**Bump-and-go bubble dinosaur: product brief**

**Who and why**
- Children from three years, playing on smooth indoor floors.
- A baby T-rex that rolls about, turns away from what it hits, roars, lights its eyes and belly, and blows bubbles from its mouth.
- Shoppers must be able to hear it before the main cells are fitted.

**Goals**
- Volume: 100,000 a year.
- Rolls at 0.2 m/s or more on fresh cells, and frees itself from a wall unaided.
- At least one bubble a second.
- Takes 20 ml of bubble solution and keeps it on a 10° slope, whichever way the toy faces.

**Limits**
- At most 180 mm long, 140 mm wide and 230 mm high.
- At most 450 g with cells, without solution.
- Three AA cells (each up to 14.5 by 50.5 mm), 4.5 V, at most 3 W.

**Rough handling**
- 70 N down on the head, and 70 N down on the tail.
- 50 N on a foot or a hand.
- 90 N pull on wheels that a child can grip.
- A finger in the mouth feels no more than 2 N from anything that moves.

**Safety and surroundings**
- IEC 62115: cells behind screwed doors, with screws that stay in the doors.
- Soap will get on the wheels and inside the head.

**Maker**
- A toy moulder with hand assembly lines.
- Tools should open in two halves, with side slides only where nothing else will do.
- The body must close with screws driven from one side.

## Design

## What the floor, the child and the soap ask

At the mass limit, with 20 ml of solution, the toy weighs about 0.47 kg, or 4.6 N. Rolling on a hard floor takes perhaps 0.2 N, so the drive is sized by speed and by what happens at a wall. The pulls of 50 to 90 N are far larger than any running load, and they size the limb fixings and the rear axle's mounting. The 3 W limit allows 0.67 A in all.

## Turning away without a sensor

| Choice | Option | Result |
|---|---|---|
| Steering | Two driven wheels, a motor each, with a bumper switch | A second motor of 0.3 A brings the toy to 3.8 W; a smaller pair still needs a switch and reversing circuits |
| | Timed reversing against a castor | Turns in open floor too, and cannot tell a wall |
| | **One motor through a swivelling two-wheel turret** | Turns only when blocked; no sensor |
| Turning the bubble rings | A third motor of 0.2 A | 3.4 W |
| | A shaft from the drive motor | Must climb some 85 mm past speaker and board |
| | **The blower's second shaft end** | No added motor |
| Cells | Three abreast | A box about 48 mm wide under a narrowing rump |
| | **Two and one** | About 33 mm, and 35 at its rim |

The turret's vertical shaft drives one axle with two tyres. While they roll, their grip holds the turret straight. At a wall both skid and no longer hold it, so the shaft's torque carries the turret round until the toy can leave.

This needs tyres that skid before the motor stalls. The stalled axle gives 90 mN m, and 90 / 11 mm = 8.2 N, more than the toy's whole weight. It also needs an easy swivel. Per newton of load, with friction of 0.8, the shaft steers with 0.8 × 11 / 2 = 4.4 N mm. A dry steel washer of 2.55 mm mean radius drags with 0.3 × 2.55 = 0.8 N mm.

## The drive train

A size 130 motor gives 0.8 mN m at 9,600 rpm. Three spur stages and a bevel pair make 2.5 × 2.5 × 3.2 × 2 = 40:1, so the axle turns at 240 rpm. On 22 mm tyres that is 0.28 m/s. With a little over half the torque surviving four stages, the axle has 18 mN m, or 1.6 N at the floor, against the 0.2 N needed.

The bevel pair carries the most torque. At stall its teeth see 90 / 5.85 = 15 N. Over 2.7 mm of face, at a mean module of 0.59, that is about 30 MPa, so this pair has module 0.7 where the spur gears have 0.5.

Axles and turret shaft are 3 mm steel, stepped to 2 mm at their ends. Each knurl then passes the bores before it, and each end hub stops on a shoulder.

## Making bubbles in a head

A wheel with six 9 mm rings dips in a trough in the lower jaw and lifts each film before a grille. A film that size needs about 4 × 0.025 / 0.0045 = 22 Pa. The 28 mm impeller at 7,700 rpm has a tip speed of 11.3 m/s, whose dynamic pressure is 77 Pa.

A worm and two spur stages give 24 × 4 × 4 = 384:1. The wheel turns at 20 rpm and shows 120 films a minute. Such a reduction could also trap a finger, so two springy bars in the last gear slip round a hexagon at an estimated 15 mN m. At the wheel's edge that is 15 / 22.5 = 0.7 N, at the rings' inner edges 15 / 9.5 = 1.6 N, and on the spokes beside the hub's disc 15 / 5.5 = 2.7 N.

The trough is one seamless bowl. Baffles and a sloping roof check the surge of a bump, and a 1.5 mm curb closes the rear. What gets past the jaw falls on a gutter across the throat and drains under the chin, clear of board and drive motor.

## What a child pulls on

- **Rear axle.** It runs in a sleeve on the battery door. Two toes hook the door's front end into the box, and one screw holds its rear. Of 90 N the toes take 90 × 38.3 / 42.8 = 81 N. Their 1.6 mm stems, 18 mm wide together, see about 23 MPa; ABS yields near 40. Pulled by one wheel only, the door pries on its far edge, and the near toe takes up to 81 × 44.5 / 22 = 164 N, which is past yield.
- **Legs.** 50 N outward at the foot levers about 100 N into the lower of two screws. Over 2.9 mm of full thread that is 4.2 MPa in shear.
- **Tilting.** The turret's tyres stand only 25 mm apart. The feet therefore hang about 4 mm off the floor, where they catch a lean, and cells and drive motor lie low.

## Pieces and how they are made

At 100,000 a year, moulds pay for nearly every shape.

| Pieces | Material | Process | What it asks |
|---|---|---|---|
| Shells, crown, limbs | ABS | Injection moulding | 1.7 mm wall; body split on its centre plane, so slots and windows open at the seam |
| Belly, eyes | Translucent ABS | Injection moulding | Lamps behind; the belly's is not in the model yet |
| Chassis, battery box, doors, turret, housings, trough, teeth, slider and other small parts | ABS | Injection moulding | Drafted ribs and bosses; slides only for the door's axle bore |
| Gears | Acetal against PA6 | Injection moulding | Unlike plastics in every mesh but that of the two equal drive gears; a slide for the worm's bore |
| Wheels, ring wheel, impeller | PP | Injection moulding | Hubs stretched on shafts, in a plastic that soap does not crack |
| Tyres | TPE | Injection moulding | Stretched on by 3 % |
| Axles and shafts | Steel C10C, nickelled | Headed and knurled wire | Steps and chamfers |
| Contacts | Steel DC01, nickelled | Stamping | 0.3 mm strip |
| Contact springs | Spring steel, nickelled | Coiling | Soldered on before fitting |
| Sound board | FR4 | Etched, soldered and varnished | Sockets on the back |

Motors, speaker, switches, lamps, plugs, screws, gear pins and the thrust washer are bought.

## Two batteries and one board

Three AG13 cells feed only the sound board, through a diode, so the chest button works in the shop. Their plug has 1.5 mm pitch and all others have 2 mm, so the two batteries cannot be swapped. Each motor has its own resettable fuse. Leads end in plugs on the back of the board, and the head's leads pass a fork in the neck, away from the seam. The right eye's pair has a loop, so the shell can be laid aside.

## Closing from the right

The turret, gear train, blower, doors and belly are built as units. All but the doors go into the left shell, whose sockets grip their tenons so that they stand square. The leads are plugged in. The right shell has funnelled sockets to find the tenons on the other side, and seven screws close it from the right. Cells and doors come last. Service is the reverse, except for what is glued, soldered, pressed or staked.

## Check against the brief

- **Size:** met, about 161 by 122 by 204 mm against 180 by 140 by 230.
- **Mass:** met, 390 g estimated with cells, against 450 g.
- **Speed:** met on fresh cells, 0.28 m/s by calculation against 0.2 m/s.
- **Frees itself:** to be tested on several floors.
- **Power:** 0.55 A, or 2.5 W, rolling, and 2.8 W in peaks of sound. Skidding draws more: to be tested. With the drive motor stalled at 0.9 A it is 1.15 A, or 5.2 W, until a fuse trips. That is over 3 W and stays open: the drive needs a current limit, unless the buyer, still to be asked, means the 3 W for running only.
- **One bubble a second:** two films a second are offered; the yield is to be tested.
- **20 ml on 10°:** to be tested. The estimate is 20.4 ml, which is little margin; if any spills, the bowl must be deeper.
- **Finger force:** 0.7 to 1.6 N at the rings if the clutch slips as estimated; to be tested. Missed on the spokes, at up to 2.7 N: before release the clutch must slip below 11 mN m, or a disc of over 15 mm must cover their inner ends.
- **70 N on head and tail, 50 N on limbs:** to be tested.
- **90 N on the rear wheels:** to be tested with both wheels pulled together; missed on one wheel alone, where a toe of the door yields and can free the cells. Before release the toes and the rim they hook over must be made strong enough for that pull, and the box's two tenons, which carry it off-centre into the shells, must be checked for it too. Along the axle only the pressed hubs hold the wheels; their grip against 90 N must be worked out and tested.
- **IEC 62115 doors:** screws are necked and kept by clips; the full standard is to be tested.
- **Three AA cells:** to be tested on mouldings. Their bores narrow to 14.6 mm at the bottom, against cells of up to 14.5 mm. A cell 50.5 mm long presses its spring from 4 to 3.8 mm.
- **Soap:** to be tested. The wheels' hubs are PP and the throat drains, but only the cell bays are closed off. From a toy on its side, solution could otherwise reach the cells, which then corrode and can leak caustic. So hot-melt glue fills the four slots where contacts leave the two bays, the door screws fill their inserts, and a wall across the battery door parts the cells from the openings for its toes. Before release a filled toy must be laid on each side to see that the cells stay dry.
- **Shop sound:** met, from its own cells.
- **Lit eyes and belly:** the eyes have their lamps; the belly's must still be placed on the board.
- **Tools and closing:** met; only the battery door and the worm need slides.

The model does not yet have the changes called for before release: its door toes and their rim are not strengthened, the ring wheel's clutch and disc are not altered, and the belly has no lamp.

Weak spots I accept:
- Only the cell bays are closed off; nothing else is sealed. A toy laid on its side spills.
- The turret clears the floor by 2 mm, so carpet will stop it.
- A toy pinned for long may trip its drive fuse.
- The seven larger plugs are alike and rely on lead colours and the final test.

design.py (build123d, millimetres) builds the pieces and their assembly, and ends with product, the parts list, where each made piece names the folder of its shop programs. Its other words: bodies: what moves as one, the first standing still; joins: how the copies of a body hold; joints: a tree, each at 0 in the pose drawn; holds_by: the pair that keeps a setting, or hand, or load; stops: copies that meet at the end of a range; couples: gears, screws, belts and cables; rolls: how it runs on the floor; cables: drawn only; order: each copy with the way it comes from, and how far; show: about six seconds of the product at work; along: threaded on before the wire is fixed; planet: wheels on a carrier; carries: the load of its use; yearly: how many are made in a year; spec: the ratings, loads, sizes and flows of such a product; drives: what moves each axis. Part 1 of 3:

FILE: design.py
import functools
import math

from build123d import *


# ---------------------------------------------------------------- the sculpted skins
WALL = 1.7  # shells, crown, belly and limbs
LEAN = 0.035  # draft of a skin at its parting line

# A skin is a blend of rounded masses: centre x, y, z; half sizes; tilt about x; fullness (2 is an ellipsoid); blend (negative: carved away).
BODY = (
    (0, 23, 46.5, 41.5, 45, 38, 0, 2.8, 1),  # hips
    (0, 20.5, 82, 38, 44.5, 36.5, 6, 1.8, 20),  # chest and back
    (0, -13, 40.5, 32.5, 40, 25.5, -34, 2.1, 18),  # rump
    (0, -46, 56, 17, 21, 13.5, -42, 2, 20),  # root of the tail
    (0, -60, 70.5, 8, 13, 7.5, -32, 2, 14),  # tail
    (0, -69.5, 76.3, 5.2, 7, 4.4, -8, 2, 8),  # curl of the tail
    (0, -76, 76.8, 3.3, 4.8, 3.2, 0, 2, 5),  # tail tip
    (0, 40, 25, 28, 25, 15, 0, 3, 8),  # paunch
    (29, 27, 58, 11, 23, 24, 0, 3, 8),  # haunch
    (21, 41, 104, 11, 12, 14, 0, 2.6, 8),  # shoulder
    (61, 27, 50, 20, 70, 70, 0, 4, -3),  # seat of the leg
    (51.5, 50, 104, 20, 32, 30, 0, 4, -4),  # seat of the arm
    (0, 28.5, 117.5, 28.5, 26.5, 22, 0, 2.2, 16),  # neck
    (0, 15, 157.5, 45, 40.5, 36, -35, 2.7, 14),  # skull
    (0, 28, 148, 41, 28, 22, 0, 2.5, 10),  # cheeks
    (0, 47, 147, 34, 32.5, 24, 0, 2.5, 10),  # lower jaw
    (0, 46, 166, 33, 32, 20, 0, 2.3, 10),  # corners of the mouth
    (0, 47, 180, 33.5, 33.5, 18, 0, 2.3, 12),  # snout
    (0, 67, 190, 11, 9, 5.5, -25, 2, 10),  # nose
    (0, 19, 186, 33, 24, 11.5, 0, 2.6, 8),  # pate
    (29.5, 13, 191, 11.5, 21, 12, -5, 2.2, 14),  # brow
    (0, 16, 195, 11, 21, 7.5, 1, 2, 14),  # crest
    (0, -13, 184, 7, 6.5, 7, 0, 2, 6),  # upper knob
    (0, -19, 175.5, 5, 4, 4, 0, 2, 4),  # lower knob
)
# The sections fan out along a spine: y, z, heading, cone angle (it closes the ends), sections up to the next station.
BODY_SPINE = (
    (-77, 76.8, -2, -85, 6), (-76.5, 76.7, -4, 0, 6), (-69, 75, -14, 0, 5), (-61, 70, -20, 0, 8), (-47, 58, -16, 0, 8), (-33, 49, 2, 0, 8),
    (-10, 43, 30, 0, 9), (15, 48, 51, 0, 9), (24, 68, 68, 0, 8), (27, 89, 78, 0, 8), (29, 107, 83, 0, 5), (28, 119, 89, 0, 4),
    (27, 137, 90, -20, 5), (26, 151, 90, -27, 6), (24, 158, 90, -14, 6), (22, 160, 90, 3, 12), (21, 163, 90, 32, 12),
    (22, 166, 90, 58, 9), (24, 168, 90, 88, 0),
)
# The hide has folds, which run along the sections, and patches of scales: centre x, y, z, reach, height. The fine grain between them is left smooth
BODY_FOLDS = (
    (42, -4, 180, 15, 0.45), (18, -16, 182, 7, 0.12), (24, -21, 169, 11, 0.16), (33, -16, 159, 10, 0.1), (43, 6, 148, 12, 0.22),  # brow, crown, back of the head, cheek
    (18, -1, 105, 10, 0.25), (20, -13, 88, 8, 0.1), (14, -32, 68, 6, 0.09),  # shoulder blade, back, root of the tail
    (10, -54, 44, 12, 0.25), (29, -18, 34, 15, 0.2), (0, 68, 70, 24, 0.4),  # under the tail, rump, belly
)
BODY_SCALES = ((32, -17, 48, 14, 0.45), (22, -41, 50, 8, 0.2), (29, -2, 90, 6, 0.25))
# Ridges and creases run across the sections: from, to, half width, height.
BODY_RIDGES = (
    ((21, 8, 120), (23, 10, 109), 2.4, 0.6),  # tendon of the neck
    ((34.5, 13, 89), (35, 2, 74), 3, 1.2), ((35, 2, 74), (36.5, -2, 58), 3, 1.2),  # edge of the haunch
)
BODY_HIDE = (BODY_FOLDS, BODY_SCALES, BODY_RIDGES)

LEG_X, LEG_SEAT = 47, 40  # parting plane and inner face of a leg
SHANK = (  # two half sizes in x: toward the body, outward
    (0, 27, 53.5, (26, 12.2), 23.5, 27, 4, 2.3, 1),  # thigh
    (0, 28, 52, (8, 14.2), 18, 20, 0, 2, 5),  # swell of the thigh
    (0, 20, 34, (12, 11), 12, 12, 0, 2.2, 10),  # calf
    (0, 9, 34, 5, 7.5, 5, 10, 2, 7),  # hock spur
    (0, 12, 53, (6, 4.5), 9.5, 16, 0, 2, 3),  # hamstring
)
LIMB_FOLDS = ((0, 14, 76, 11, 0.2), (0, 6, 43, 6, 0.12), (10, 15, 36, 7, 0.15), (0, 36, 112, 6, 0.1))  # on the hip, behind the knee, on the calf and on the shoulder
LIMB_HIDE = (LIMB_FOLDS, (), (((5, 10, 70), (5, 5.5, 52), 1.8, -0.5),))  # the crease beside the hamstring
SHANK_SPINE = ((31, 60, -110, -87, 9), (30, 59, -110, -40, 7), (28, 57, -112, 0, 8), (23, 44, -125, 0, 7), (15, 36, -150, 0, 5), (7, 34, -168, 0, 6), (6.5, 33.8, -170, 85, 0))
FOOT = (
    (0, 31, 15, (9, 14.3), 21, 11, 0, 2.7, 1),  # foot
    (0, 24, 23, (5.5, 11.8), 10, 11, 0, 2.2, 8),  # ankle
    (0, 11, 14, (6.5, 5.5), 8, 5.5, 14, 2, 8),  # heel
    (0, 4, 12, (4.5, 3.4), 5.2, 3.4, 14, 2, 5),  # heel spur
    (0, 47, 11, (8, 12), 9, 6, 0, 2.4, 7),  # outer toes
    (0, 55, 10, 4.5, 9, 4.5, -12, 2, 5),  # middle toe
)
FOOT_SPINE = ((3.5, 12, 12, -85, 6), (4, 12.2, 12, 0, 5), (13, 14.5, 14, 0, 8), (23, 19, 4, 0, 10), (34, 17, -10, 0, 7), (48, 11, -8, 0, 6), (59, 9.2, -10, 0, 6), (59.5, 9, -10, 85, 0))
ARM_X, ARM_SEAT = 37, 31
ARM = (
    (0, 43, 104, (14, 8), 10, 14, 0, 2.2, 1),  # upper arm
    (0, 55, 94, (9, 12), 12, 10.5, 10, 2.2, 8),  # forearm
    (0, 67, 97, (4.5, 6.5), 7, 6, 10, 2.2, 6),  # hand
    (0, 73, 95.5, 3.5, 5, 3.5, -25, 2, 4),  # claw
)
ARM_SPINE = ((43, 109, -88, -85, 8), (43, 108, -86, 0, 5), (45, 100, -60, 0, 5), (51, 95, -20, 0, 5), (60, 95, 5, 0, 6), (69, 96.5, 0, 0, 3), (73.5, 95.3, -20, 0, 6), (74, 95, -22, 85, 0))

# ---------------------------------------------------------------- common sizes
DRAFT, LEAST_DRAFT = 0.7, 0.55
PLATE = 1.5  # wall of the inner mouldings
RIB, WEB = 1.2, 1.3
PLAY = 0.1  # on each side of a tenon
SEAM = 0.15  # round the crown and the belly
SCREW_D, SCREW_HEAD, SCREW_LENGTH, LIMB_SCREW_LENGTH = 2.6, 4.9, 8, 10
PILOT, LONG_PILOT, CLEAR, BOSS, WELL = 2.1, 22, 2.9, 5.4, 5.8
SHAFT_D, RUNNING, GEAR_BORE, PRESSED, PIN_SEAT, HUB = 2, 2.2, 2.1, 1.95, 2.05, 4.4
# Both axles and the turret's shaft are 3 mm wire, stepped down to 2 mm for their hubs: each knurl (crests 0.15 over) passes the bores before it, and each hub stops on a shoulder.
JOURNAL_D, JOURNAL_RUNNING, JOURNAL_CLOSE, JOURNAL_PRESSED = 3, 3.2, 3.1, 2.95
TENON, SHAFT_CHAMFER, LEAD_IN = 2, 0.3, 0.3
FUNNEL, WEDGE = 0.7, 0.02  # lead-in of the right shell's sockets; the left shell's close on each side of a tenon's end by WEDGE
# Both battery doors: M2.5 screws, necked for an E-clip that keeps them in the door (IEC 62115), turn in heat-set inserts.
CAPTIVE_D, CAPTIVE_HEAD, CAPTIVE_L, CAPTIVE_NECK, CAPTIVE_THREAD = 2.5, 5, 10, 1.9, 3.5
CLIP_D, CLIP_T, CLIP_ROOM, DOOR_T = 4.5, 0.5, 0.7, 2
INSERT_D, INSERT_L, INSERT_BOSS, INSERT_TOP, INSERT_FLOOR = 3.5, 4, 6.2, 8.5, 4

# ---------------------------------------------------------------- shells
SHELL_SCREWS = [(-63, 71), (-23.8, 67.4), (3.5, 114.5), (-13, 155.5)]  # y, z: tail, rump, neck, head
SHELL_SCREWS += [(69, 190), (50, 121), (61.5, 34)]  # snout, throat, paunch
SPIGOT, WELL_FLOOR = 0.8, 2.4  # the left bosses stand into the right ones
SPINE = Plane((0, -12.8, 102.8), x_dir=(1, 0, 0), z_dir=Vector(0, 0, 1).rotate(Axis.X, 48))  # on the back, at the slider; its y runs up the spine
WINDOW_W, WINDOW_L = 7.2, 9
SLOT_W, SLOT_H, SLOT_FIRST, SLOT_PITCH, SLOTS = 18, 2.3, -11.3, -5.4, 3
KNOB_W, KNOB_L, KNOB_TOP, THROW, GRIPS, GRIP_PITCH = 5.4, 5.3, 1.2, 3, 4, 1
SLIDER_W, SLIDER_FROM, SLIDER_TO, SLIDER_TOP, FORK_Y, FORK = 10, -7.5, 8.2, -3.4, 5.5, 4.8
SWITCH_L, SWITCH_W, SWITCH_H, SWITCH_TOP, LEVER = 11, 5, 5, -9, 2
SPEAKER = Plane((0, -13, 83), x_dir=(1, 0, 0), z_dir=Vector(0, 0, 1).rotate(Axis.X, 75))  # faces the slots
SPEAKER_D, SPEAKER_RIM, SPEAKER_GRIP = 27, 2.6, 10.2
CROWN_PLAN = [(31, -32, 0), (31, 34, 14), (23, 47, 20), (17, 59, 12), (0, 64, 0)]  # half of it
CROWN_FOOT, CROWN_SEAM_Z = 168, 175.4
CROWN_TENONS = [(6, 188.5, 193.5, 30.5, 35), (48, 184.8, 188.2, 22.5, 26.5)]  # y, z from, z to, x of shoulder, x of tip
BELLY_W, BELLY_H, BELLY_Z, BELLY_FOOT = 42, 58, 70, 44
BELLY_TENONS = [(54, 55, 60, 17.5, 22.5), (74, 47, 52, 20.8, 25)]  # z, y from, y to, x of shoulder, x of tip
EYE_AT, EYE_D, EYE_FLANGE, EYE_SEAT, EYE_DOME = (22, 183), 20, 22.6, 31.5, 11
MOUTH_CORNER, LOWER_LIP, UPPER_LIP, GAPE = 43, 151, 180.5, 7  # a bubble of 21 mm passes from the top ring out between the teeth
# A gutter across the throat takes what gets past the jaw to a drain under the chin, clear of the board and the drive motor
GUTTER = Plane((0, 24, 119), x_dir=(1, 0, 0), z_dir=Vector(0, 0, 1).rotate(Axis.X, -9))  # the top of its right half; its y runs downhill
GUTTER_L, GUTTER_T, GUTTER_LAP, DRAIN_W, DRAIN_H = 29, 1.1, 3, 6, 2.5
WIRE_CLIP, WIRE_CLIP_X, WIRE_CLIP_GAP = (9.5, 116), 9, 1.4  # a fork in the left shell keeps the head's leads off the seam and the bosses
# Each limb: parting, inner face, its two screws (y, z), the peg that locates it (y, z)
LEG_FIX = (LEG_X, LEG_SEAT, ((27, 64), (27, 42)), (27, 53))
ARM_FIX = (ARM_X, ARM_SEAT, ((42, 110), (42, 98)), (42, 104))
PAD_D, PAD_T, PEG_D = 7.5, 3, 3

# ---------------------------------------------------------------- rear axle, battery box and door
AXLE_Y, WHEEL_D = -20, 22
REAR_HUB_X, REAR_RIM_X, REAR_RIM_W, REAR_HUB_D = 23.1, 28.5, 3.6, 10.5
SLEEVE_D, SLEEVE_END, COLLAR_D, COLLAR_W, SLEEVE_BORE_X = 6, 22.8, 11.5, 1.3, 13.5
REAR_AXLE_L = 58
REAR_AXLE = (-REAR_AXLE_L / 2, -REAR_HUB_X, REAR_HUB_X, REAR_AXLE_L / 2)  # its ends and shoulders
BAY_TILT, BAY_AXLE = 45, (22, -8)  # the axle in the bay's y and z
BAY = Plane(Location((0, AXLE_Y, WHEEL_D / 2), (-BAY_TILT, 0, 0)) * Pos(0, -BAY_AXLE[0], -BAY_AXLE[1]))  # z runs in along the cells
DOOR_W, DOOR_REAR, DOOR_FRONT, DOOR_CROWN, DOOR_VAULT, DOOR_SCREW = 32, -20.5, 25, -9.4, 42, (0, -16.3)
DOOR_FACE_W, DOOR_BEVEL = 28, (-4.4, -7)  # its sides are bevelled between these heights
NOSE_W, NOSE_AT, ARCH_W, ARCH_REAR = 10, (0, -17), 12, -27  # the door's nose, and the finger notch over it
DOOR_SEAT, TOE_X, TOE_W, TOE_T, TOE_L = -4.6, 1.5, 9, 1.6, 2  # two toes take a pull of 90 N on the rear wheels
TOE_FRONT = DOOR_FRONT - RIB + TOE_T
RIM_W, RIM_REAR, RIM_FRONT, RIM_SKIRT = 35, -22.2, 28.6, -2.5
CELL_D, CELL_L, BORE_D = 14.3, 50.3, 15.6  # AA (IEC R6), two and one
CELL_PITCH, CELL_Y = 14.8, -5
CELL_A, CELL_B = (CELL_PITCH / 2, CELL_Y), (-CELL_PITCH / 2, CELL_Y)
CELL_C = (0, CELL_Y + CELL_PITCH * math.sin(math.radians(60)))
RETURN = (CELL_A[0] + CELL_PITCH * math.sin(math.radians(15)), CELL_Y + CELL_PITCH * math.cos(math.radians(15)))  # where the door meets the box's minus spring
STRIP_T, STRIP_W, STAKE_D, STAKE_HEAD, STAKE_H, STAKE_OFF = 0.3, 6, 1.8, 3, 0.6, 1.8
SPRING_D, SPRING_WIRE, SPRING_FITTED, SPRING_FREE = 5, 0.45, 4, 6.5
BAY_DEPTH = DOOR_SEAT + 2 * STRIP_T + SPRING_FITTED + CELL_L
BOX_TENON = (18, 34, 23)  # z from, z to, x of tip
# Where each contact lies: the middle of a bridge or the cell end of a terminal, and its angle.
DOOR_BRIDGES = [(((a[0] + b[0]) / 2, (a[1] + b[1]) / 2), math.degrees(math.atan2(b[1] - a[1], b[0] - a[0]))) for a, b in ((CELL_B, CELL_C), (CELL_A, RETURN))]
BOX_BRIDGE = Location((0, CELL_Y, BAY_DEPTH), (180, 0, 0))
PLUS_TERMINAL = Location((*CELL_C, BAY_DEPTH), (180, 0, 90))
MINUS_TERMINAL = Location((*RETURN, 0), (180, 0, -90))
# A terminal is staked on one side of its cell, clear of the pip; on the other side its solder lug stands out through a slot, and keeps it from turning.
TERMINAL_STAKE, TERMINAL_END, STAKE_HOLE = -5, -6.8, 1.9
SOLDER_X, SOLDER_W, SOLDER_L, SOLDER_EYE, SOLDER_HOLE = 7, 3, 8.5, 7, 1.2
SOLDER_TIP = (SOLDER_X + STRIP_T / 2, 0, -SOLDER_EYE)
BRIDGE_PLAN = [(x * (CELL_PITCH + STRIP_W) / 2, y * STRIP_W / 2, 2.9) for x, y in ((-1, -1), (1, -1), (1, 1), (-1, 1))]
TERMINAL_SIDE = [(TERMINAL_END, 1.7), (-STRIP_W / 2, STRIP_W / 2), (STRIP_W / 2, STRIP_W / 2), (4.5, SOLDER_W / 2)]

# ---------------------------------------------------------------- gears and motors
MODULE, SHIFT = 0.5, 0.3  # each pinion has this profile shift, and its wheel as much the other way
PINION_T, PINION_L, FACE_W = 10, 5, 2.5
STEP_L = 4  # the pinion of a compound gear
DRIVE_T, OUTPUT_T, CROWN_T = 25, 32, 20  # 2.5 x 2.5 x 3.2 x 2 = 40:1
BEVEL_MODULE = 0.7  # the last stage is a straight bevel pair with 2.7 mm of face; the motor's stall bends its teeth with 30 MPa
WORM_WHEEL_T, WAND_T = 24, 40  # 24 x 4 x 4 = 384:1
WAND_RATIO = WORM_WHEEL_T * (WAND_T // PINION_T) ** 2
WORM_D, WORM_LEAD, WORM_TURNS, WORM_SLACK = 5, math.pi * MODULE, 6, 0.1  # the slack lets the thread pass straight teeth
PINION_D = MODULE * (PINION_T + 2 + 2 * SHIFT)
MOTOR_D, MOTOR_FLATS, MOTOR_L, MOTOR_SHAFT = 20.1, 15.1, 25, 10  # size 130
NOSE_D, NOSE_L, TAIL_D, TAIL_L = 6.15, 1.7, 10, 2.3
TAG_X, TAG_Y, TAG_Z = 3, 10.5, -23  # tips of the motor's two solder tags


def apart(teeth):
    """Centre distance of a pinion and its wheel."""
    return MODULE * (PINION_T + teeth) / 2


def polar(start, distance, angle):
    return (start[0] + distance * math.cos(math.radians(angle)), start[1] + distance * math.sin(math.radians(angle)))


def meshed(teeth, other_teeth, other_turn, toward):
    """The turn that puts a gear in mesh with another one; toward is its direction from that one."""
    return toward + 180 + ((toward - other_turn) * other_teeth + 180) / teeth


# ---------------------------------------------------------------- drive unit, about the turret's axis
DRIVE = Location((0, 35, 0))
AXLE_Z = WHEEL_D / 2
# The turret swivels on its steel shaft, which runs in the tray and the lid, and carries the toy on a washer. Traction tilts it by 1.2 degrees, half of what
# its flange has free. For each newton on the tyres the pinion steers with 4.4 N mm, and the washer, even dry, drags with 0.8.
TURRET_D, TURRET_FLANGE, TURRET_BOTTOM, TURRET_TOP, NECK_D, NECK_TOP = 40, 44, 2, 24.5, 5.6, 27.7
WASHER_D, WASHER_BORE, WASHER_T = 7, 3.2, 0.5  # ISO 7089 M3
CHEEK_X, TURRET_SCREWS = 7.6, [(0, -13.5), (0, 13.5)]  # the cheeks carry the axle
DRIVE_WHEEL_X, DRIVE_WHEEL_W, DRIVE_RIM_D, TYRE_W = 9.3, 5, 17, 4
PINION_NOSE, PINION_TOE, PINION_HEEL, PINION_BACK = 3.3, 4.6, 7.5, 8.3  # the turret's pinion, from the axle
CROWN_TOE, CROWN_D, CROWN_HUB = 9, 14.4, 5.6  # diameters
CROWN_GRIP, CROWN_WEB, CROWN_BACK = 0.6, 4.6, 6.2  # from the turret's axis: where the hub starts to grip, and the faces of the disc
BEVEL_PINION_D, TURRET_SHAFT_TOP = 8.6, 42.8
CHASSIS_PLAN = [(18, -43, 2), (26.5, -23, 30), (26.5, 24, 17), (0, 25, 0)]
CHASSIS_BOTTOM, CHASSIS_TOP, CHASSIS_TENON_T, CHASSIS_TENON = 8.5, 25.5, 2.8, (-18, 7, 31.5)  # y from, y to, x of tip
TRAY_SCREWS = [(-23, 11), (23, 11), (0, -26)]
TRAY_REAR, LID_Z = -28.5, 43
CHAMBER = (-19.5, 19.5, -12, 21.5, 5)
LID_SCREWS = [(-16, -8.5), (16, -8.5), (-15.5, 17.5)]
SECOND_WAY, FIRST_WAY, MOTOR_WAY = 20, 110, 195  # from the turret's shaft to the second gear, on to the first, on to the motor
SECOND_AT = polar((0, 0), apart(OUTPUT_T), SECOND_WAY)
FIRST_AT = polar(SECOND_AT, apart(DRIVE_T), FIRST_WAY)
MOTOR_AT = polar(FIRST_AT, apart(DRIVE_T), MOTOR_WAY)
OUTPUT_Z, OUTPUT_HUB = 31, 6
SECOND_Z, FIRST_Z, MOTOR_PINION_Z = 37, 40.5, 37.5  # tops of the compound gears, foot of the motor's pinion
MOTOR_Z, CLAMP_X, CLAMP_T = LID_Z + PLATE, 13.2, 1.8
CLAMP_SCREWS = [(MOTOR_AT[0] + x, MOTOR_AT[1]) for x in (-CLAMP_X, CLAMP_X)]
DRIVE_PIN_L = 16
DRIVE_AXLE = (-DRIVE_WHEEL_X - DRIVE_WHEEL_W, -DRIVE_WHEEL_X, DRIVE_WHEEL_X, DRIVE_WHEEL_X + DRIVE_WHEEL_W)  # ends and shoulders
TURRET_SHAFT = (AXLE_Z + PINION_NOSE, AXLE_Z + PINION_BACK, OUTPUT_Z, TURRET_SHAFT_TOP)
BUTTON_CELL_D, BUTTON_CELL_L, BUTTON_CELLS, POCKET_Y = 11.6, 5.4, 3, -34.5  # AG13 (IEC LR44)
POCKET_W, POCKET_H, POCKET_SCREW_X = 11.9, 11.9, 14
POCKET_L = BUTTON_CELLS * BUTTON_CELL_L + SPRING_FITTED + 2 * STRIP_T  # under its roof
TAG_W, TAG_TAIL_W, TAG_TAIL_L = 11.4, 3, 4.5
TAG_PLAN = [(TAG_W / 2, -POCKET_H / 2 + 0.1, 1), (TAG_W / 2, POCKET_H / 2 - 0.1, 1), (TAG_TAIL_W / 2, POCKET_H / 2 - 0.1, 0.2), (TAG_TAIL_W / 2, POCKET_H / 2 + TAG_TAIL_L, 1)]
TAG_BEND, TAG_ARC = POCKET_H / 2 + PLATE, 1.5 * STRIP_T * math.pi / 2
TAG_TIP = (0, TAG_BEND + 2 * STRIP_T, TAG_BEND + TAG_ARC - POCKET_H / 2 - TAG_TAIL_L + 0.5)  # where its lead is soldered
POCKET_SCREWS = [(-POCKET_SCREW_X, POCKET_Y), (POCKET_SCREW_X, POCKET_Y)]

# ---------------------------------------------------------------- bubble unit, about the wand's axis, z backward from the mouth wall
MOUTH = Plane((0, 40, 154), x_dir=(1, 0, 0), z_dir=(0, -1, 0))
HOUSING = [(-15, -32.3, 4), (7, -32.3, 4), (16, -21, 4), (16, 12.5, 1.8), (-23, 12.5, 1.8), (-23, -18, 4)]
SPLIT_Z, BLOWER_X, BLOWER_Y = 20, -11, 10.9  # the motor's axis, and its front face
BED = MOTOR_FLATS / 2 + 0.05  # from the split to each floor
WORM_WHEEL_AT = (BLOWER_X + (WORM_D + MODULE * WORM_WHEEL_T) / 2 + WORM_SLACK, -23.5)
_span, _line = math.hypot(*WORM_WHEEL_AT), math.degrees(math.atan2(WORM_WHEEL_AT[1], WORM_WHEEL_AT[0]))
_bend = math.degrees(math.acos(_span / 2 / apart(WAND_T)))
IDLER_WAY, WORM_WHEEL_WAY = _line + _bend, _line - _bend
IDLER_AT = polar((0, 0), apart(WAND_T), IDLER_WAY)
WAND_GEAR_Z, IDLER_Z, WORM_WHEEL_Z, WORM_WHEEL_W, WORM_GEAR_L = 6, 9.5, 21.5, 3, 15  # rear faces
CLUTCH_AF, CLUTCH_Z, CLUTCH_BAR, CLUTCH_ROOM, CLUTCH_SPOKE, CLUTCH_SLEEVE = 5.2, 1, 0.9, 15.6, 1, 3.6
IDLER_PIN_L, WORM_PIN_L, WAND_SHAFT_Z, WAND_SHAFT_L = 14, 26, 12.8, 22
IMPELLER_D, IMPELLER_H, IMPELLER_Y, BLADES = 28, 8.5, 13.2, 8
SCROLL_Y, TONGUE_R, DUCT_X, INLET_D = (12.5, 22.3), 15.3, (-6, 7), 18
HOUSING_SCREWS = [(-26.8, 4), (19.8, 4), (15.8, -27.5)]
WING_Y, WING_X = (-13, -2), 36
MOUTH_WALL_Y = (-33, UPPER_LIP + PLATE - MOUTH.origin.Z)
WAND_Z, WAND_R, RINGS, RING_BORE, RING_D, RING_RIBS, RING_T = -6, 16, 6, 9, 13, 12, 2.4
WAND_NOSE, SPOKE_W = 4.8, 2.6
BOWL_Y, BOWL_R, BOWL_DEPTH, BOWL_CORNER, BOWL_WALL, LUG_X, LUG_W = 47, 29.5, 22.7, 13.5, 1.3, 14, 6
CURB_H, SADDLE_D = 1.5, 6.8  # a curb carries the lower gum on round the rear of the bowl, which keeps its fill on a slope; it dips under the wand's hub
# A baffle parts the wand's well from the rest of the bowl. The tongue roofs the bowl against the surge of a bump, and slopes to the wand's slot, through which it is filled.
BAFFLE_Y, BAFFLE_GAP, TONGUE_T, TONGUE_D, TONGUE_SLOPE, WAND_SLOT = 4.2, 3, 1.3, 56, 3, (23.3, 1.7)  # the slot's half width and front edge
TONGUE = Location((0, 0, -1.6), (TONGUE_SLOPE, 0, 0))  # its top, in the trough
TOOTH_D, TOOTH_HEIGHTS, GUM_R, GUM_FROM = 4.2, (6, 6, 6, 5, 3.5, 2.5, 3.5, 5, 6, 6, 6), 28.5, 8  # the front teeth are short, out of the bubbles' way
GUM_W, GUM_END = TOOTH_D + 0.3, 5  # the gum's width, and the angle at which it ends
PALATE = Plane((0, MOUTH.origin.Y + PLATE, UPPER_LIP), x_dir=(1, 0, 0), z_dir=Vector(0, 0, 1).rotate(Axis.X, GAPE))

# ---------------------------------------------------------------- board and demonstration button
BOARD = Plane((0, 47, 89), x_dir=(-1, 0, 0), z_dir=(0, 1, 0))  # its parts face the belly
BOARD_W, BOARD_H, BOARD_T, BOARD_CORNER, BOARD_HOLES, BOARD_HOLE_D = 38, 28, 1.6, 2, [(-13, 0), (13, 0)], 2.8
PH = {"pitch": 2, "width": 5.9, "sides": (-2.8, 1.7), "height": 6, "mated": 8}  # JST PH, two ways
ZH = {"pitch": 1.5, "width": 4.5, "sides": (-2.2, 1.3), "height": 4.5, "mated": 5.6}  # JST ZH, two ways
SOCKETS = {  # on the back of the board: the middle of each pair of pins
    "cells": (12, -10.8), "drive motor": (4, -10.8), "button cells": (-4, -10.8), "speaker": (-12, -10.8),
    "switch": (12, 10), "blower motor": (4, 10), "left eye": (-4, 10), "right eye": (-12, 10),
}
SERIES = {**dict.fromkeys(SOCKETS, PH), "button cells": ZH}  # the button cells' plug mates with no other socket, and no other plug with theirs
BUTTON_AT, TACT, TACT_H, TACT_TOP, PRESS = (0, 3), 6, 3.5, 5, 0.25  # a 6 x 6 x 5 tactile switch and its travel
BUTTON_D, BUTTON_FLANGE, BUTTON_L, BUTTON_PLAY = 8, 10.4, 12, 0.4  # the play keeps the button from holding the switch down
BUTTON_Z = BOARD_T + TACT_TOP + RIB  # top of the button's flange
GUIDE_Z = BUTTON_Z + BUTTON_PLAY


# ---------------------------------------------------------------- sculpting
def depth(masses, point):
    """How far a point lies outside the blend of the masses."""
    d = None
    for x, y, z, a, b, c, tilt, n, blend in masses:
        sin, cos = math.sin(math.radians(tilt)), math.cos(math.radians(tilt))
        dx, dy, dz = point[0] - x, point[1] - y, point[2] - z
        a = a[dx > 0] if isinstance(a, tuple) else a
        u, v, w = abs(dx) / a + 1e-9, abs(dy * cos + dz * sin) / b, abs(dz * cos - dy * sin) / c
        r = (u**n + v**n + w**n) ** (1 / n)
        e = (r - 1) / math.hypot((u / r) ** (n - 1) / a, (v / r) ** (n - 1) / b, (w / r) ** (n - 1) / c)
        way, k = math.copysign(1, blend), abs(blend)
        d = e if d is None else way * (min(way * d, e) - max(1 - abs(way * d - e) / k, 0) ** 3 * k / 6)
    return d + LEAN * abs(point[0])


def reach(masses, start, way, inset, r=2.0):
    """How far it is from a point inside, along a unit vector, to the face that lies inset under the skin."""
    low, high, step = 0.0, 120.0, math.copysign(0.01, way[0])
    for _ in range(40):
        p = [s + w * r for s, w in zip(start, way)]
        d = depth(masses, p)
        slope = [(depth(masses, [v + step * (i == k) for k, v in enumerate(p)]) - d) / step for i in range(3)]
        miss = d + inset * min(max(math.hypot(*slope), 0.6), 1.1)
        if abs(miss) < 0.002:
            break
        low, high = (low, r) if miss > 0 else (r, high)
        r -= miss / max(sum(s * w for s, w in zip(slope, way)), 0.3)
        r = r if low < r < high else (low + high) / 2
    return r


def relief(hide, spot, section, column):
    """How far the hide stands over the plain skin at a spot of that section and column."""
    folds, scales, ridges = hide
    fade = lambda at, size: math.exp(-(((spot - Vector(at)).length / size) ** 2))
    waves = ((folds, (-1) ** section), (scales, math.cos(section * math.pi / 2) * math.cos(column * math.pi / 2)))
    height = sum(wave * h * fade(at, size) for patches, wave in waves for *at, size, h in patches)
    crests = [0.0]
    for start, end, size, h in ridges:
        run = Vector(end) - Vector(start)
        crests.append(h * fade(Vector(start) + run * min(max((spot - Vector(start)).dot(run) / run.dot(run), 0), 1), size))
    return height + max(crests, key=abs)


@functools.cache
def skin(masses, spine, inset=0.0, side=1, hide=((), (), ()), columns=24):
    """The solid half of a skin, on one side of x = 0, lofted through its sections."""
    stations = [[u + (v - u) * i / a[4] for u, v in zip(a[:4], b)] for a, b in zip(spine, spine[1:]) for i in range(a[4])] + [spine[-1][:4]]
    for _ in range(2):
        stations[1:-1] = [[(a + 2 * b + c) / 4 for a, b, c in zip(*three)] for three in zip(stations, stations[1:], stations[2:])]
    sections = []
    for k, (y, z, heading, cone) in enumerate(stations):
        start, ahead = Vector(0, y, z), Vector(0, 1, 0).rotate(Axis.X, heading)
        section, r = [], 2.0
        for j in range(columns + 1):
            turn = math.pi * j / columns
            across = Vector(1, 0, 0).cross(ahead) * math.cos(turn) + Vector(side * math.sin(turn) * (j < columns), 0, 0)
            way = across * math.cos(math.radians(cone)) + ahead * math.sin(math.radians(cone))
            r = reach(masses, tuple(start), tuple(way), inset, r)
            section.append(start + way * (r + (0 if inset else relief(hide, start + way * r, k, j))))
        sections.append(section)
    for section in (sections[0], sections[-1]):  # each end closes in a small flat
        first, chord = section[0], (section[-1] - section[0]).normalized()
        section[:] = [first + chord * (p - first).dot(chord) + Vector(p.X, 0, 0) for p in section]
    face = Face.make_surface_from_array_of_points(sections, tol=0, min_deg=3, max_deg=3)
    *ends, back, front = face.edges().sort_by(SortBy.LENGTH)
    chords = [Edge.make_line(e @ 0, e @ 1) for e in ends]
    return Solid(Shell([face, *(Face(Wire(pair)) for pair in zip(ends, chords)), Face(Wire([back, chords[0], front, chords[1]]))]))


def body(inset=0.0):
    return skin(BODY, BODY_SPINE, inset, 1, BODY_HIDE, 40 if inset else 52)


def fitted(plane, rays):
    """Points in a plane, from (y, angle) of each ray, that lie just clear of the inside of the right shell."""
    points = []
    for y, angle in rays:
        way = Vector(1, 0, 0).rotate(Axis.Z, angle)
        r = reach(BODY, tuple(plane.from_local_coords((0, y, 0))), tuple(plane.from_local_coords(way) - plane.origin), WALL + 0.35)
        points.append(Vector(0, y, 0) + way * r)
    return points


def jaw_plan(plane):
    """The outline that closes a jaw, forward from the plane's origin."""
    right = fitted(plane, [(0, angle) for angle in range(0, 90, 10)] + [(0, 89.9)])
    points = right[:-1] + [Vector(0, right[-1].Y)] + [Vector(-p.X, p.Y) for p in right[-2::-1]]
    return Face(Wire([Edge.make_spline(points), Edge.make_line(points[-1], points[0])]))


# ---------------------------------------------------------------- drafted features
def cut(*solids):
    add(list(solids), mode=Mode.SUBTRACT)


def keep(solid):
    add(solid, mode=Mode.INTERSECT)


def post(d, z0, z1, at=(0, 0), draft=DRAFT):
    """A round feature, d across at z0, that narrows toward z1 (a negative draft widens it)."""
    plane, h = Plane((*at, z0), x_dir=(1, 0, 0), z_dir=(0, 0, math.copysign(1, z1 - z0))), abs(z1 - z0)
    return Solid.make_cone(d / 2, d / 2 - h * math.tan(math.radians(draft)), h, plane) if draft else Solid.make_cylinder(d / 2, h, plane)


def boss(d, tip, root, at=(0, 0)):
    return post(d, tip, root, at, -DRAFT)


def pin(d, z0, z1, at=(0, 0)):
    return post(d, z0, z1, at, 0)


def bore(d, mouth, bottom, at=(0, 0), draft=0, through=False):
    """A hole with a lead-in at its mouth; one that goes through has another at its far end."""
    r, h = d / 2, abs(bottom - mouth)
    far = [(r, h - LEAD_IN), (r + LEAD_IN, h)] if through else [(r - (h - LEAD_IN) * math.tan(math.radians(draft)), h)]
    profile = [(0, 0), (r + LEAD_IN, 0), (r, LEAD_IN), *far, (0, h)]
    return Pos(*at, 0) * turned([(x, mouth + math.copysign(z, bottom - mouth), 0) for x, z in profile])


def pilot(mouth, bottom, at):
    """The hole in which a screw forms its own thread."""
    return bore(PILOT, mouth, bottom, at, LEAST_DRAFT)


def outline(corners):
    """A face from its corners (x, y, radius)."""
    points = [Vector(x, y) for x, y, _ in corners]
    ends, edges = [], []
    for k, (*_, r) in enumerate(corners):
        here = points[k]
        before, after = (points[k - 1] - here).normalized(), (points[(k + 1) % len(points)] - here).normalized()
        half = math.radians(before.get_angle(after)) / 2
        ends.append((here + before * (r / math.tan(half)), here + after * (r / math.tan(half))))
        if r:
            edges.append(Edge.make_three_point_arc(ends[k][0], here + (before + after).normalized() * (r / math.sin(half) - r), ends[k][1]))
    return Face(Wire(edges + [Edge.make_line(ends[k - 1][1], ends[k][0]) for k in range(len(ends))]))


def both_sides(corners):
    return outline([*corners, *((-x, y, r) for x, y, r in corners[::-1] if x)])


def rect(x0, x1, y0, y1, r=0):
    return outline([(x0, y0, r), (x1, y0, r), (x1, y1, r), (x0, y1, r)])


def notch(w, y0, y1, r):
    """An opening across the seam, widest there so that each shell draws off it."""
    lean = w / 2 * math.tan(math.radians(1))
    return both_sides([(0, y0, 0), (w / 2, y0 + lean, r), (w / 2, y1 - lean, r), (0, y1, 0)])


def grown(face, by):
    return Face(face.outer_wire().offset_2d(by, kind=Kind.INTERSECTION)) if by else face


def block(face, z0, z1, draft=DRAFT):
    """A face at z0, extruded to z1; it narrows on the way (a negative draft widens it)."""
    if draft < 0:
        return block(grown(face, -abs(z1 - z0) * math.tan(math.radians(draft))), z1, z0, -draft)
    face = face.moved(Pos(0, 0, z0))
    face = face if face.normal_at().Z * (z1 - z0) > 0 else -face
    return Solid.extrude_taper(face, (0, 0, z1 - z0), draft) if draft else Solid.extrude(face, (0, 0, z1 - z0))


def rib(face, tip, root):
    return block(face, tip, root, -DRAFT)


def box(x0, x1, y0, y1, z0, z1):
    return block(rect(x0, x1, y0, y1), z0, z1, 0)


def tapered(*ends):
    """A solid between two rectangles, each x0, x1, y0, y1, z."""
    return Solid.make_loft([rect(*end[:4]).outer_wire().moved(Pos(0, 0, end[4])) for end in ends], True)


def turned(corners):
    """A profile of (radius, z, corner radius), revolved about z."""
    return Solid.revolve(Plane.XZ * outline(corners), 360, Axis.Z)


def along_x(solid):
    """A feature drawn in y and z of the side view, with its height along x."""
    return Plane.YZ * solid


def along_y(solid):
    """A feature drawn in x and z, with its height along -y."""
    return Plane.XZ * solid


def pair(solid):
    return [solid, solid.mirror(Plane.YZ)]


# ---------------------------------------------------------------- shells
FAR = 60  # beyond the skin


def funnel(hole, mouth, by):
    """The lead-in of a socket whose section is the rectangle hole: y0, y1, z0, z1."""
    y0, y1, z0, z1 = hole
    wide, narrow = by + 0.2, -0.2
    return along_x(tapered(*((y0 - g, y1 + g, z0 - g, z1 + g, mouth + by - g) for g in (wide, narrow))))


def mortise(frame, y0, y1, z0, z1, mouth, tip, right):
    """A socket along x, from its mouth to the shell's wall, for a tenon of that section that ends at tip.
    The left one wedges the tenon, so that its unit stands square in the open shell; the right one has play, and a funnel to find it."""
    play = (tip - mouth) * math.tan(math.radians(LEAST_DRAFT)) + (PLAY if right else -WEDGE)
    hole = (y0 - play, y1 + play, z0 - play, z1 + play)
    walls = along_x(block(grown(rect(*hole), RIB), mouth, FAR, -LEAST_DRAFT) - block(rect(*hole), mouth, FAR, LEAST_DRAFT))
    return frame * (walls - funnel(hole, mouth, FUNNEL if right else LEAD_IN))


def shell_mortises(right):
    switch_y, grip = FORK_Y + THROW / 2, math.sqrt((SPEAKER_D / 2) ** 2 - SPEAKER_GRIP**2)
    groove = (MOUTH.origin.Y - 0.2, MOUTH.origin.Y + PLATE + 0.2, 130, LOWER_LIP + 5)  # of the mouth wall
    return [
        mortise(DRIVE, *CHASSIS_TENON[:2], CHASSIS_TOP - CHASSIS_TENON_T, CHASSIS_TOP, CHASSIS_PLAN[1][0] + 0.4, CHASSIS_TENON[2] - 1, right),
        mortise(BAY, CELL_Y - TENON / 2, CELL_Y + TENON / 2, *BOX_TENON[:2], RIM_W / 2 + 0.5, BOX_TENON[2] - 1, right),
        mortise(SPEAKER, -grip, grip, -SPEAKER_RIM, 0, SPEAKER_GRIP, SPEAKER_D / 2, right),
        mortise(SPINE, SLIDER_FROM - 3 * PLAY, SLIDER_TO + THROW + 3 * PLAY, SLIDER_TOP - RIB, SLIDER_TOP, FORK / 2 + 0.2, SLIDER_W / 2, True),  # the slider runs free in both
        mortise(SPINE, switch_y - SWITCH_L / 2, switch_y + SWITCH_L / 2, SWITCH_TOP - SWITCH_H, SWITCH_TOP, LEVER / 2 + 0.3, SWITCH_W / 2, right),
        SPINE * along_x(rib(rect(switch_y - 0.5, switch_y + 0.5, SWITCH_TOP - SWITCH_H - 0.6, SWITCH_TOP + 0.6), SWITCH_W / 2 + PLAY, FAR)),
        mortise(MOUTH, *WING_Y, SPLIT_Z, SPLIT_Z + PLATE, WING_X - 6, WING_X - 1, right),
        *(mortise(Location(), y - RIB / 2, y + RIB / 2, z0, z1, x + 1, tip, right) for y, z0, z1, x, tip in CROWN_TENONS),
        *(mortise(Location(), y0, y1, z - RIB / 2, z + RIB / 2, x + 0.6, tip, right) for z, y0, y1, x, tip in BELLY_TENONS),
        *(along_x(rib(rect(y, y + RIB, 138, LOWER_LIP - PLATE - PLAY), BOWL_R + 2, FAR)) - funnel(groove, BOWL_R + 2, FUNNEL) for y in (groove[0] - RIB, groove[1])),
    ]


def gutter(right):
    """Half of the gutter. The left half lies a step higher, and laps over the right one like a tile."""
    top = 0 if right else GUTTER_T + 2 * PLAY
    return GUTTER * along_x(block(rect(0, GUTTER_L + 4, top - GUTTER_T, top), 0, FAR, -LEAST_DRAFT))


def wire_clip():
    y, z = WIRE_CLIP
    return [along_x(block(rect(low, low + 1, z - 1.5, z + 1.5), WIRE_CLIP_X, FAR, -LEAST_DRAFT)) for low in (y - WIRE_CLIP_GAP / 2 - 1, y + WIRE_CLIP_GAP / 2)]


def shell_bosses(right):
    if right:
        return [along_x(boss(WELL + 2.4, 0, FAR, at)) for at in SHELL_SCREWS]
    return [along_x(post(BOSS, -SPIGOT, FAR, at, -LEAST_DRAFT) - pilot(-SPIGOT, LONG_PILOT, at)) for at in SHELL_SCREWS]


def shell_spigots(right):
    """What stands out of the left shell across the seam: the chamfered ends of its bosses, and the lap of the gutter."""
    if right:
        return []
    r = BOSS / 2 + SPIGOT * math.tan(math.radians(LEAST_DRAFT))
    spigot = turned([(0, -SPIGOT, 0), (BOSS / 2 - LEAD_IN, -SPIGOT, 0), (BOSS / 2, LEAD_IN - SPIGOT, 0), (r, 0, 0), (0, 0, 0)])
    top = GUTTER_T + 2 * PLAY
    lap = GUTTER * along_x(block(rect(0, GUTTER_L, top - GUTTER_T, top), 0, -GUTTER_LAP, 3))
    return [*(along_x(Pos(*at) * spigot - pilot(-SPIGOT, LONG_PILOT, at)) for at in SHELL_SCREWS), lap]


@functools.cache
def shell_outside():
    """The right half of the skin, with the pads that the limbs sit on."""
    with BuildPart() as p:
        add(body())
        add([along_x(boss(PAD_D, seat, seat - 1.6, at)) for _, seat, screws, _ in (LEG_FIX, ARM_FIX) for at in screws])
    return p.solid()


@functools.cache
def shell_room(right):
    """The room in a shell, round its bosses, sockets and ribs."""
    with BuildPart() as p:
        add(body(WALL))
        cut(*shell_bosses(right))
        cut(*shell_mortises(right))
        cut(gutter(right), *([] if right else wire_clip()))
        cut(along_x(boss(EYE_D + 3, EYE_SEAT, FAR, EYE_AT)))
        cut(*(along_x(boss(PAD_D - 1, seat - PAD_T, FAR, at)) for _, seat, screws, _ in (LEG_FIX, ARM_FIX) for at in screws))
        if right:
            add([along_x(bore(BOSS + 0.2, 0, SPIGOT, at)) for at in SHELL_SCREWS])
    return p.part


def crown_plan(gap=0.0):
    return block(grown(both_sides(CROWN_PLAN), 0.5 - gap), CROWN_FOOT, 215, 0.8)


def crown_seat(gap=0.0):
    """The crown's rear seam, which climbs from the nape over the backs of the brows."""
    z = CROWN_SEAM_Z - 8.1
    return along_y(block(grown(both_sides([(0, z, 0), (25.2, z + 0.5, 11), (52, z + 54.5, 0)]), -gap), -70, 34, 5))


def belly_plan(gap=0.0):
    plan = Face(Wire.make_ellipse(BELLY_W / 2 + 0.3 - gap, BELLY_H / 2 + 0.3 - gap)).moved(Pos(0, BELLY_Z))
    return along_y(Solid.make_loft([plan.outer_wire().moved(Pos(0, 0, -BELLY_FOOT)), Wire.make_ellipse(BELLY_W / 2 - 0.2 - gap, BELLY_H / 2 - 0.2 - gap).moved(Pos(0, BELLY_Z, -80))], True))


@functools.cache
def shell_notches(right):
    """Openings that run in from the seam."""
    front, corner = 81.8, MOUTH_CORNER
    lip = lambda y: UPPER_LIP + (y - PALATE.origin.Y) * math.tan(math.radians(GAPE))
    mouth = outline([(corner, LOWER_LIP, 12), (front, LOWER_LIP, 0), (front, lip(front), 0), (corner, lip(corner), 12)])
    floor = both_sides([(0, -49, 0), (16, -48.5, 0), *CHASSIS_PLAN[1:]])
    drain = GUTTER * along_x(block(rect(GUTTER_L - 0.3, GUTTER_L + 8, 0.05, DRAIN_H, 0.6), -1, DRAIN_W, 1))
    return [
        *([drain] if right else []),
        along_x(block(mouth, -1, FAR)),
        crown_plan() & crown_seat(),
        belly_plan() - box(-FAR, FAR, 0, BELLY_FOOT + 11, 0, 66) - box(-FAR, FAR, 0, BELLY_FOOT + 8.5, 0, 120),
        DRIVE * block(grown(floor, 0.25), 0, CHASSIS_TOP - 4.5, 0),
        BAY * block(notch(RIM_W + 0.6, RIM_REAR - 0.6, RIM_FRONT + 0.6, 3), -16, 7, 0),
        BAY * block(notch(ARCH_W, ARCH_REAR, 0, 3.5), -16, 7, 0),
        SPINE * block(notch(WINDOW_W, -WINDOW_L / 2, WINDOW_L / 2, 0.8), SLIDER_TOP - 0.3, 4, 0),
        *(SPINE * block(notch(SLOT_W, y - SLOT_H / 2, y + SLOT_H / 2, 0.8), -6 - 1.8 * k, 3, 0) for k in range(SLOTS) for y in [SLOT_FIRST + k * SLOT_PITCH]),
    ]


def shell_holes(right):
    """Holes that run in from the side."""
    holes = [post(EYE_D + 0.1, EYE_SEAT - 0.5, FAR, EYE_AT, -DRAFT)]
    for _, seat, screws, peg in (LEG_FIX, ARM_FIX):
        holes += [*(pin(CLEAR, seat - PAD_T - 1, FAR, at) for at in screws), pin(PEG_D + 2 * PLAY, seat - PAD_T - 1, FAR, peg)]
    if right:
        holes += [post(WELL, WELL_FLOOR, FAR, at, -LEAST_DRAFT) + pin(CLEAR, SPIGOT / 2, WELL_FLOOR, at) for at in SHELL_SCREWS]
    return [along_x(hole) for hole in holes]


def shell(right):
    with BuildPart() as p:
        add(shell_outside())
        cut(shell_room(right))
        cut(*shell_notches(right))
        cut(*shell_holes(right))
        if not right:
            add(shell_spigots(right))
            mirror(about=Plane.YZ, mode=Mode.REPLACE)
    return p.part


def make_right_shell():
    return shell(True)


def make_left_shell():
    return shell(False)


def crown_tenons():
    return [block(rect(x - 3, tip, y - RIB / 2, y + RIB / 2), z0, z1, LEAST_DRAFT) for y, z0, z1, x, tip in CROWN_TENONS]


def crown_room():
    """Half of the room under the crown, round the webs that carry its tenons."""
    return body(WALL).cut(*(block(rect(x - 9, x + 3, y - WEB / 2, y + WEB / 2), z0, 212, -LEAST_DRAFT) for y, z0, _, x, _ in CROWN_TENONS))


def make_crown():
    with BuildPart() as p:
        add(body() - crown_room())
        keep(crown_plan(SEAM))
        keep(crown_seat(SEAM))
        add(crown_tenons())
        mirror(about=Plane.YZ)
    return p.part


def belly_tenons():
    return [along_y(block(rect(x - 2.5, tip, z - RIB / 2, z + RIB / 2), -y0, -y1, LEAST_DRAFT)) for z, y0, y1, x, tip in BELLY_TENONS]


def belly_room():
    """Half of the room behind the belly, round its webs, the board's boss and the button's guide."""
    webs = [along_y(block(rect(x - 3.2, x + 3, z - WEB / 2, z + WEB / 2), -y0, -80, -LEAST_DRAFT)) for z, y0, _, x, _ in BELLY_TENONS]
    stand = boss(BOSS, BOARD_T, 30, BOARD_HOLES[0]) - pilot(BOARD_T, 30, BOARD_HOLES[0])
    return body(WALL).cut(*webs, BOARD * stand, BOARD * boss(BUTTON_D + 3, GUIDE_Z, 30, BUTTON_AT))


def belly_hole():
    return BOARD * post(BUTTON_D + 0.4, GUIDE_Z - 0.5, 30, BUTTON_AT, -LEAST_DRAFT)


def make_belly():
    with BuildPart() as p:
        add(body() - belly_room())
        keep(belly_plan(SEAM))
        add(belly_tenons())
        mirror(about=Plane.YZ)
        cut(belly_hole())
    return p.part

def make_eye():
    r, wall = EYE_D / 2, 1.4
    on_dome = lambda x, inset=0: (x, math.sqrt((EYE_DOME - inset) ** 2 - x**2) - 0.5)
    with BuildPart() as p:
        with BuildSketch(Plane.XZ):
            with BuildLine():
                Polyline(on_dome(r - 0.05), (r, 0), (EYE_FLANGE / 2, 0), (EYE_FLANGE / 2, -RIB), (r - 1.3, -RIB), on_dome(r - wall, wall))
                RadiusArc(on_dome(r - wall, wall), on_dome(0, wall), wall - EYE_DOME)
                Line(on_dome(0, wall), on_dome(0))
                RadiusArc(on_dome(0), on_dome(r - 0.05), EYE_DOME)
            make_face()
        revolve(axis=Axis.Z)
        add(boss(7.4, 0, EYE_DOME - 1.7) - boss(5.05, EYE_DOME - 2.5, 0))  # socket of a 5 mm LED
    return p.part


# ---------------------------------------------------------------- arms and legs, each an outer and an inner half about its parting
LEG = (LEG_FIX, ((SHANK, SHANK_SPINE), (FOOT, FOOT_SPINE)))
HAND = (ARM_FIX, ((ARM, ARM_SPINE),))


@functools.cache
def limb_skin(limb, side, inset):
    (x, seat, *_), skins = limb
    with BuildPart() as p:
        add(skin(*skins[0], inset, side, LIMB_HIDE, 36 if side > 0 and not inset else 24))
        if side < 0:  # flat against the body
            keep(box(seat - x + inset, 1, -FAR, 3 * FAR, -FAR, 3 * FAR))
        for masses, spine in skins[1:]:
            add(skin(masses, spine, inset, side))
    return p.solid()


def limb_bosses(limb):
    (x, seat, screws, _), _ = limb
    tip = seat - x + WALL
    return [along_x(boss(BOSS, tip, 20, at) - pilot(tip, 20, at)) for at in screws]


def limb_spigots(limb):
    """The parts of the outer half's bosses that reach across to the inner half."""
    return [whole & box(-FAR, 0, -FAR, 3 * FAR, -FAR, 3 * FAR) for whole in limb_bosses(limb)]


def limb_sockets(limb):
    """Rings in the inner half that locate the bosses."""
    (x, seat, screws, _), _ = limb
    floor = seat - x + WALL
    return [along_x(boss(BOSS + 2.4, floor + 1.5, floor - 0.5, at) - pin(BOSS + 0.25, floor - 1, floor + 1.5, at)) for at in screws]


def limb_peg(limb):
    (x, seat, _, peg), _ = limb
    return along_x(post(PEG_D, seat - x, seat - x - PAD_T, peg))


def limb_holes(limb):
    (x, seat, screws, _), _ = limb
    return [along_x(pin(CLEAR, seat - x, seat - x + WALL, at)) for at in screws]


def limb_half(limb, side, left):
    with BuildPart() as p:
        add(limb_skin(limb, side, 0.0))
        if side > 0:
            cut(limb_skin(limb, side, WALL).cut(*limb_bosses(limb)))
            add(limb_spigots(limb))
        else:
            cut(limb_skin(limb, side, WALL).cut(*limb_sockets(limb)), *limb_holes(limb))
            add(limb_peg(limb))
        if left:
            mirror(about=Plane.YZ, mode=Mode.REPLACE)
    return p.part


def make_right_leg():
    return limb_half(LEG, 1, False)


def make_right_inner_leg():
    return limb_half(LEG, -1, False)


def make_left_leg():
    return limb_half(LEG, 1, True)


def make_left_inner_leg():
    return limb_half(LEG, -1, True)


def make_right_arm():
    return limb_half(HAND, 1, False)


def make_right_inner_arm():
    return limb_half(HAND, -1, False)


def make_left_arm():
    return limb_half(HAND, 1, True)


def make_left_inner_arm():
    return limb_half(HAND, -1, True)


def make_slider():
    low, foot = -THROW / 2, SLIDER_TOP - RIB
    with BuildPart() as p:
        add(block(rect(-SLIDER_W / 2, SLIDER_W / 2, SLIDER_FROM, SLIDER_TO), foot, SLIDER_TOP, 0))
        add(block(rect(-KNOB_W / 2, KNOB_W / 2, low - KNOB_L / 2, low + KNOB_L / 2, 0.8), SLIDER_TOP, KNOB_TOP))
        fillet(p.faces().sort_by(Axis.Z)[-1].edges(), 0.5)
        with Locations((0, low, KNOB_TOP + 0.15)), GridLocations(0, GRIP_PITCH, 1, GRIPS):
            Cylinder(0.35, KNOB_W, rotation=(0, 90, 0), mode=Mode.SUBTRACT)
        cut(block(rect(-1.5, 1.5, low - 1.6, low + 1.6, 0.4), foot, KNOB_TOP - RIB))
        add(block(rect(-FORK / 2, FORK / 2, FORK_Y - FORK / 2, FORK_Y + FORK / 2), foot, foot - 3, 0))
        cut(box(-LEVER / 2 - 0.05, LEVER / 2 + 0.05, FORK_Y - LEVER / 2 - 0.05, FORK_Y + LEVER / 2 + 0.05, foot - 3, foot))
    return p.part


def make_demo_button():
    with BuildPart() as p:
        with BuildSketch():
            Circle(BUTTON_D / 2)
        extrude(amount=BUTTON_L, taper=DRAFT)
        fillet(p.faces().sort_by(Axis.Z)[-1].edges(), 1.2)
        with BuildSketch():
            Circle(BUTTON_FLANGE / 2)
        extrude(amount=-RIB)
        cut(post(BUTTON_D - 2.2, -RIB, BUTTON_L - RIB))
        add(rib(rect(-BUTTON_D / 2 + 0.7, BUTTON_D / 2 - 0.7, -0.6, 0.6), -RIB, BUTTON_L - 0.8))  # presses the switch
    return p.part


# ---------------------------------------------------------------- battery box, door and rear wheels
def stake(place, set_down):
    """A peg through a contact: its head is melted down after the contact is on."""
    if set_down:
        return place * (pin(STAKE_D, 0, STRIP_T) + pin(STAKE_HEAD, STRIP_T, STRIP_T + STAKE_H))
    return place * pin(STAKE_D, 0, STRIP_T + STAKE_H * (STAKE_HEAD / STAKE_D) ** 2)


def bay_room(grow=0.0):
    """Three bores that run together round an open middle."""
    bores = [post(BORE_D + 2 * grow, 0, BAY_DEPTH + grow, at, LEAST_DRAFT) for at in (CELL_A, CELL_B, CELL_C)]
    return bores[0].fuse(*bores[1:], post(17.6 + 2 * grow, 0, BAY_DEPTH + grow, (0, (2 * CELL_Y + CELL_C[1]) / 3), LEAST_DRAFT))


def insert_hole(face, at):
    """Behind a door's face: room for its screw's thread to draw back, then the insert, set from the far end."""
    return post(CLEAR + 0.3, face, face + INSERT_FLOOR, at) + bore(INSERT_D, face + INSERT_TOP, face + INSERT_FLOOR, at, LEAST_DRAFT)


def captive_hole(at):
    """In a door whose inner face is z = 0: the screw's hole, and the recess of its clip."""
    return pin(CLEAR, -DOOR_T, 0, at) + pin(CLIP_D + 0.5, -CLIP_ROOM, 0, at)


def make_battery_box(set_down=True):
    rim = rect(-RIM_W / 2, RIM_W / 2, RIM_REAR, RIM_FRONT, 3)
    z0, z1, tip = BOX_TENON
    low, high = CELL_Y - TENON / 2, CELL_Y + TENON / 2
    tenon = outline([(CELL_PITCH, low, 0), (tip - 1, low, 0), (tip, low + 0.45, 0), (tip, high - 0.45, 0), (tip - 1, high, 0), (CELL_PITCH, high, 0)])
    with BuildPart() as p:
        add(block(rim, RIM_SKIRT, PLATE))
        cut(block(grown(rim, -1.35), RIM_SKIRT, 0), box(-ARCH_W / 2, ARCH_W / 2, RIM_REAR - 1, 0, RIM_SKIRT, 0))
        add(bay_room(PLATE))
        add(boss(INSERT_BOSS, INSERT_TOP, 0, DOOR_SCREW))
        add(pair(block(tenon, z0, z1, LEAST_DRAFT)))
        add(pair(tapered(  # web under each tenon
            (RIM_W / 2 - 1, RIM_W / 2 + 0.02, CELL_Y - 1.25, CELL_Y + 1.25, RIM_SKIRT),
            (RIM_W / 2 - 2, RIM_W / 2 + 0.25, low, high, z0))))
        # A gusset between the toes and a rib along each side carry the front of the rim.
        add(tapered((-0.75, 0.75, CELL_C[1], RIM_FRONT - 0.5, PLATE), (-0.6, 0.6, CELL_C[1] + 1, CELL_C[1] + BORE_D / 2 + 0.5, 12)))
        add(pair(tapered((RIM_W / 2 - 1.6, RIM_W / 2 - 0.2, CELL_Y, RIM_FRONT - 3, PLATE), (RIM_W / 2 - 1.5, RIM_W / 2 - 0.3, CELL_Y + 0.1, RIM_FRONT - 12, 6))))
        cut(bay_room())
        cut(insert_hole(0, DOOR_SCREW), *pair(box(TOE_X - 0.4, TOE_X + TOE_W + 0.4, DOOR_FRONT - 5.5, TOE_FRONT + 0.2, 0, PLATE)))
        cut(*(place * box(SOLDER_X - 0.5, SOLDER_X + 0.7, -SOLDER_W / 2 - PLAY, SOLDER_W / 2 + PLAY, -PLATE, 0) for place in (PLUS_TERMINAL, MINUS_TERMINAL)))
        add([stake(BOX_BRIDGE * Pos(x, 0), set_down) for x in (-STAKE_OFF, STAKE_OFF)])
        add([stake(place * Pos(TERMINAL_STAKE, 0), set_down) for place in (PLUS_TERMINAL, MINUS_TERMINAL)])
    return p.part


def door_vault(inset):
    """The door's back: a vault across it, with the folds of the hide running on over it."""
    folds = [(DOOR_VAULT - inset - (0 if inset else 0.3) * (k % 2), DOOR_REAR - 4.5 + 4.5 * k) for k in range(13)]
    back = Edge.make_line(folds[0], folds[-1]) if inset else Edge.make_spline(folds)
    profile = Face(Wire([back, *Wire.make_polygon([folds[-1], (20, folds[-1][1]), (20, folds[0][1]), folds[0]], close=False).edges()]))
    return Pos(0, 0, DOOR_CROWN + DOOR_VAULT) * Solid.revolve(profile.rotate(Axis.Y, 40), 100, Axis.Y)


def door_plan():
    return rect(-DOOR_W / 2, DOOR_W / 2, DOOR_REAR, DOOR_FRONT, 2)


def door_sides(inset):
    high, low = DOOR_BEVEL
    x, run = DOOR_W / 2 - 1.25 * inset, (DOOR_W - DOOR_FACE_W) / 2 / (high - low)
    return along_y(block(both_sides([(0, -12, 0), (x - run * (high + 12), -12, 0), (x + run * (1 - high), 1, 0), (0, 1, 0)]), -FAR, FAR, 0))


def axle_bores():
    return pair(along_x(post(JOURNAL_CLOSE, SLEEVE_BORE_X - 0.2, FAR, BAY_AXLE, -LEAST_DRAFT)))
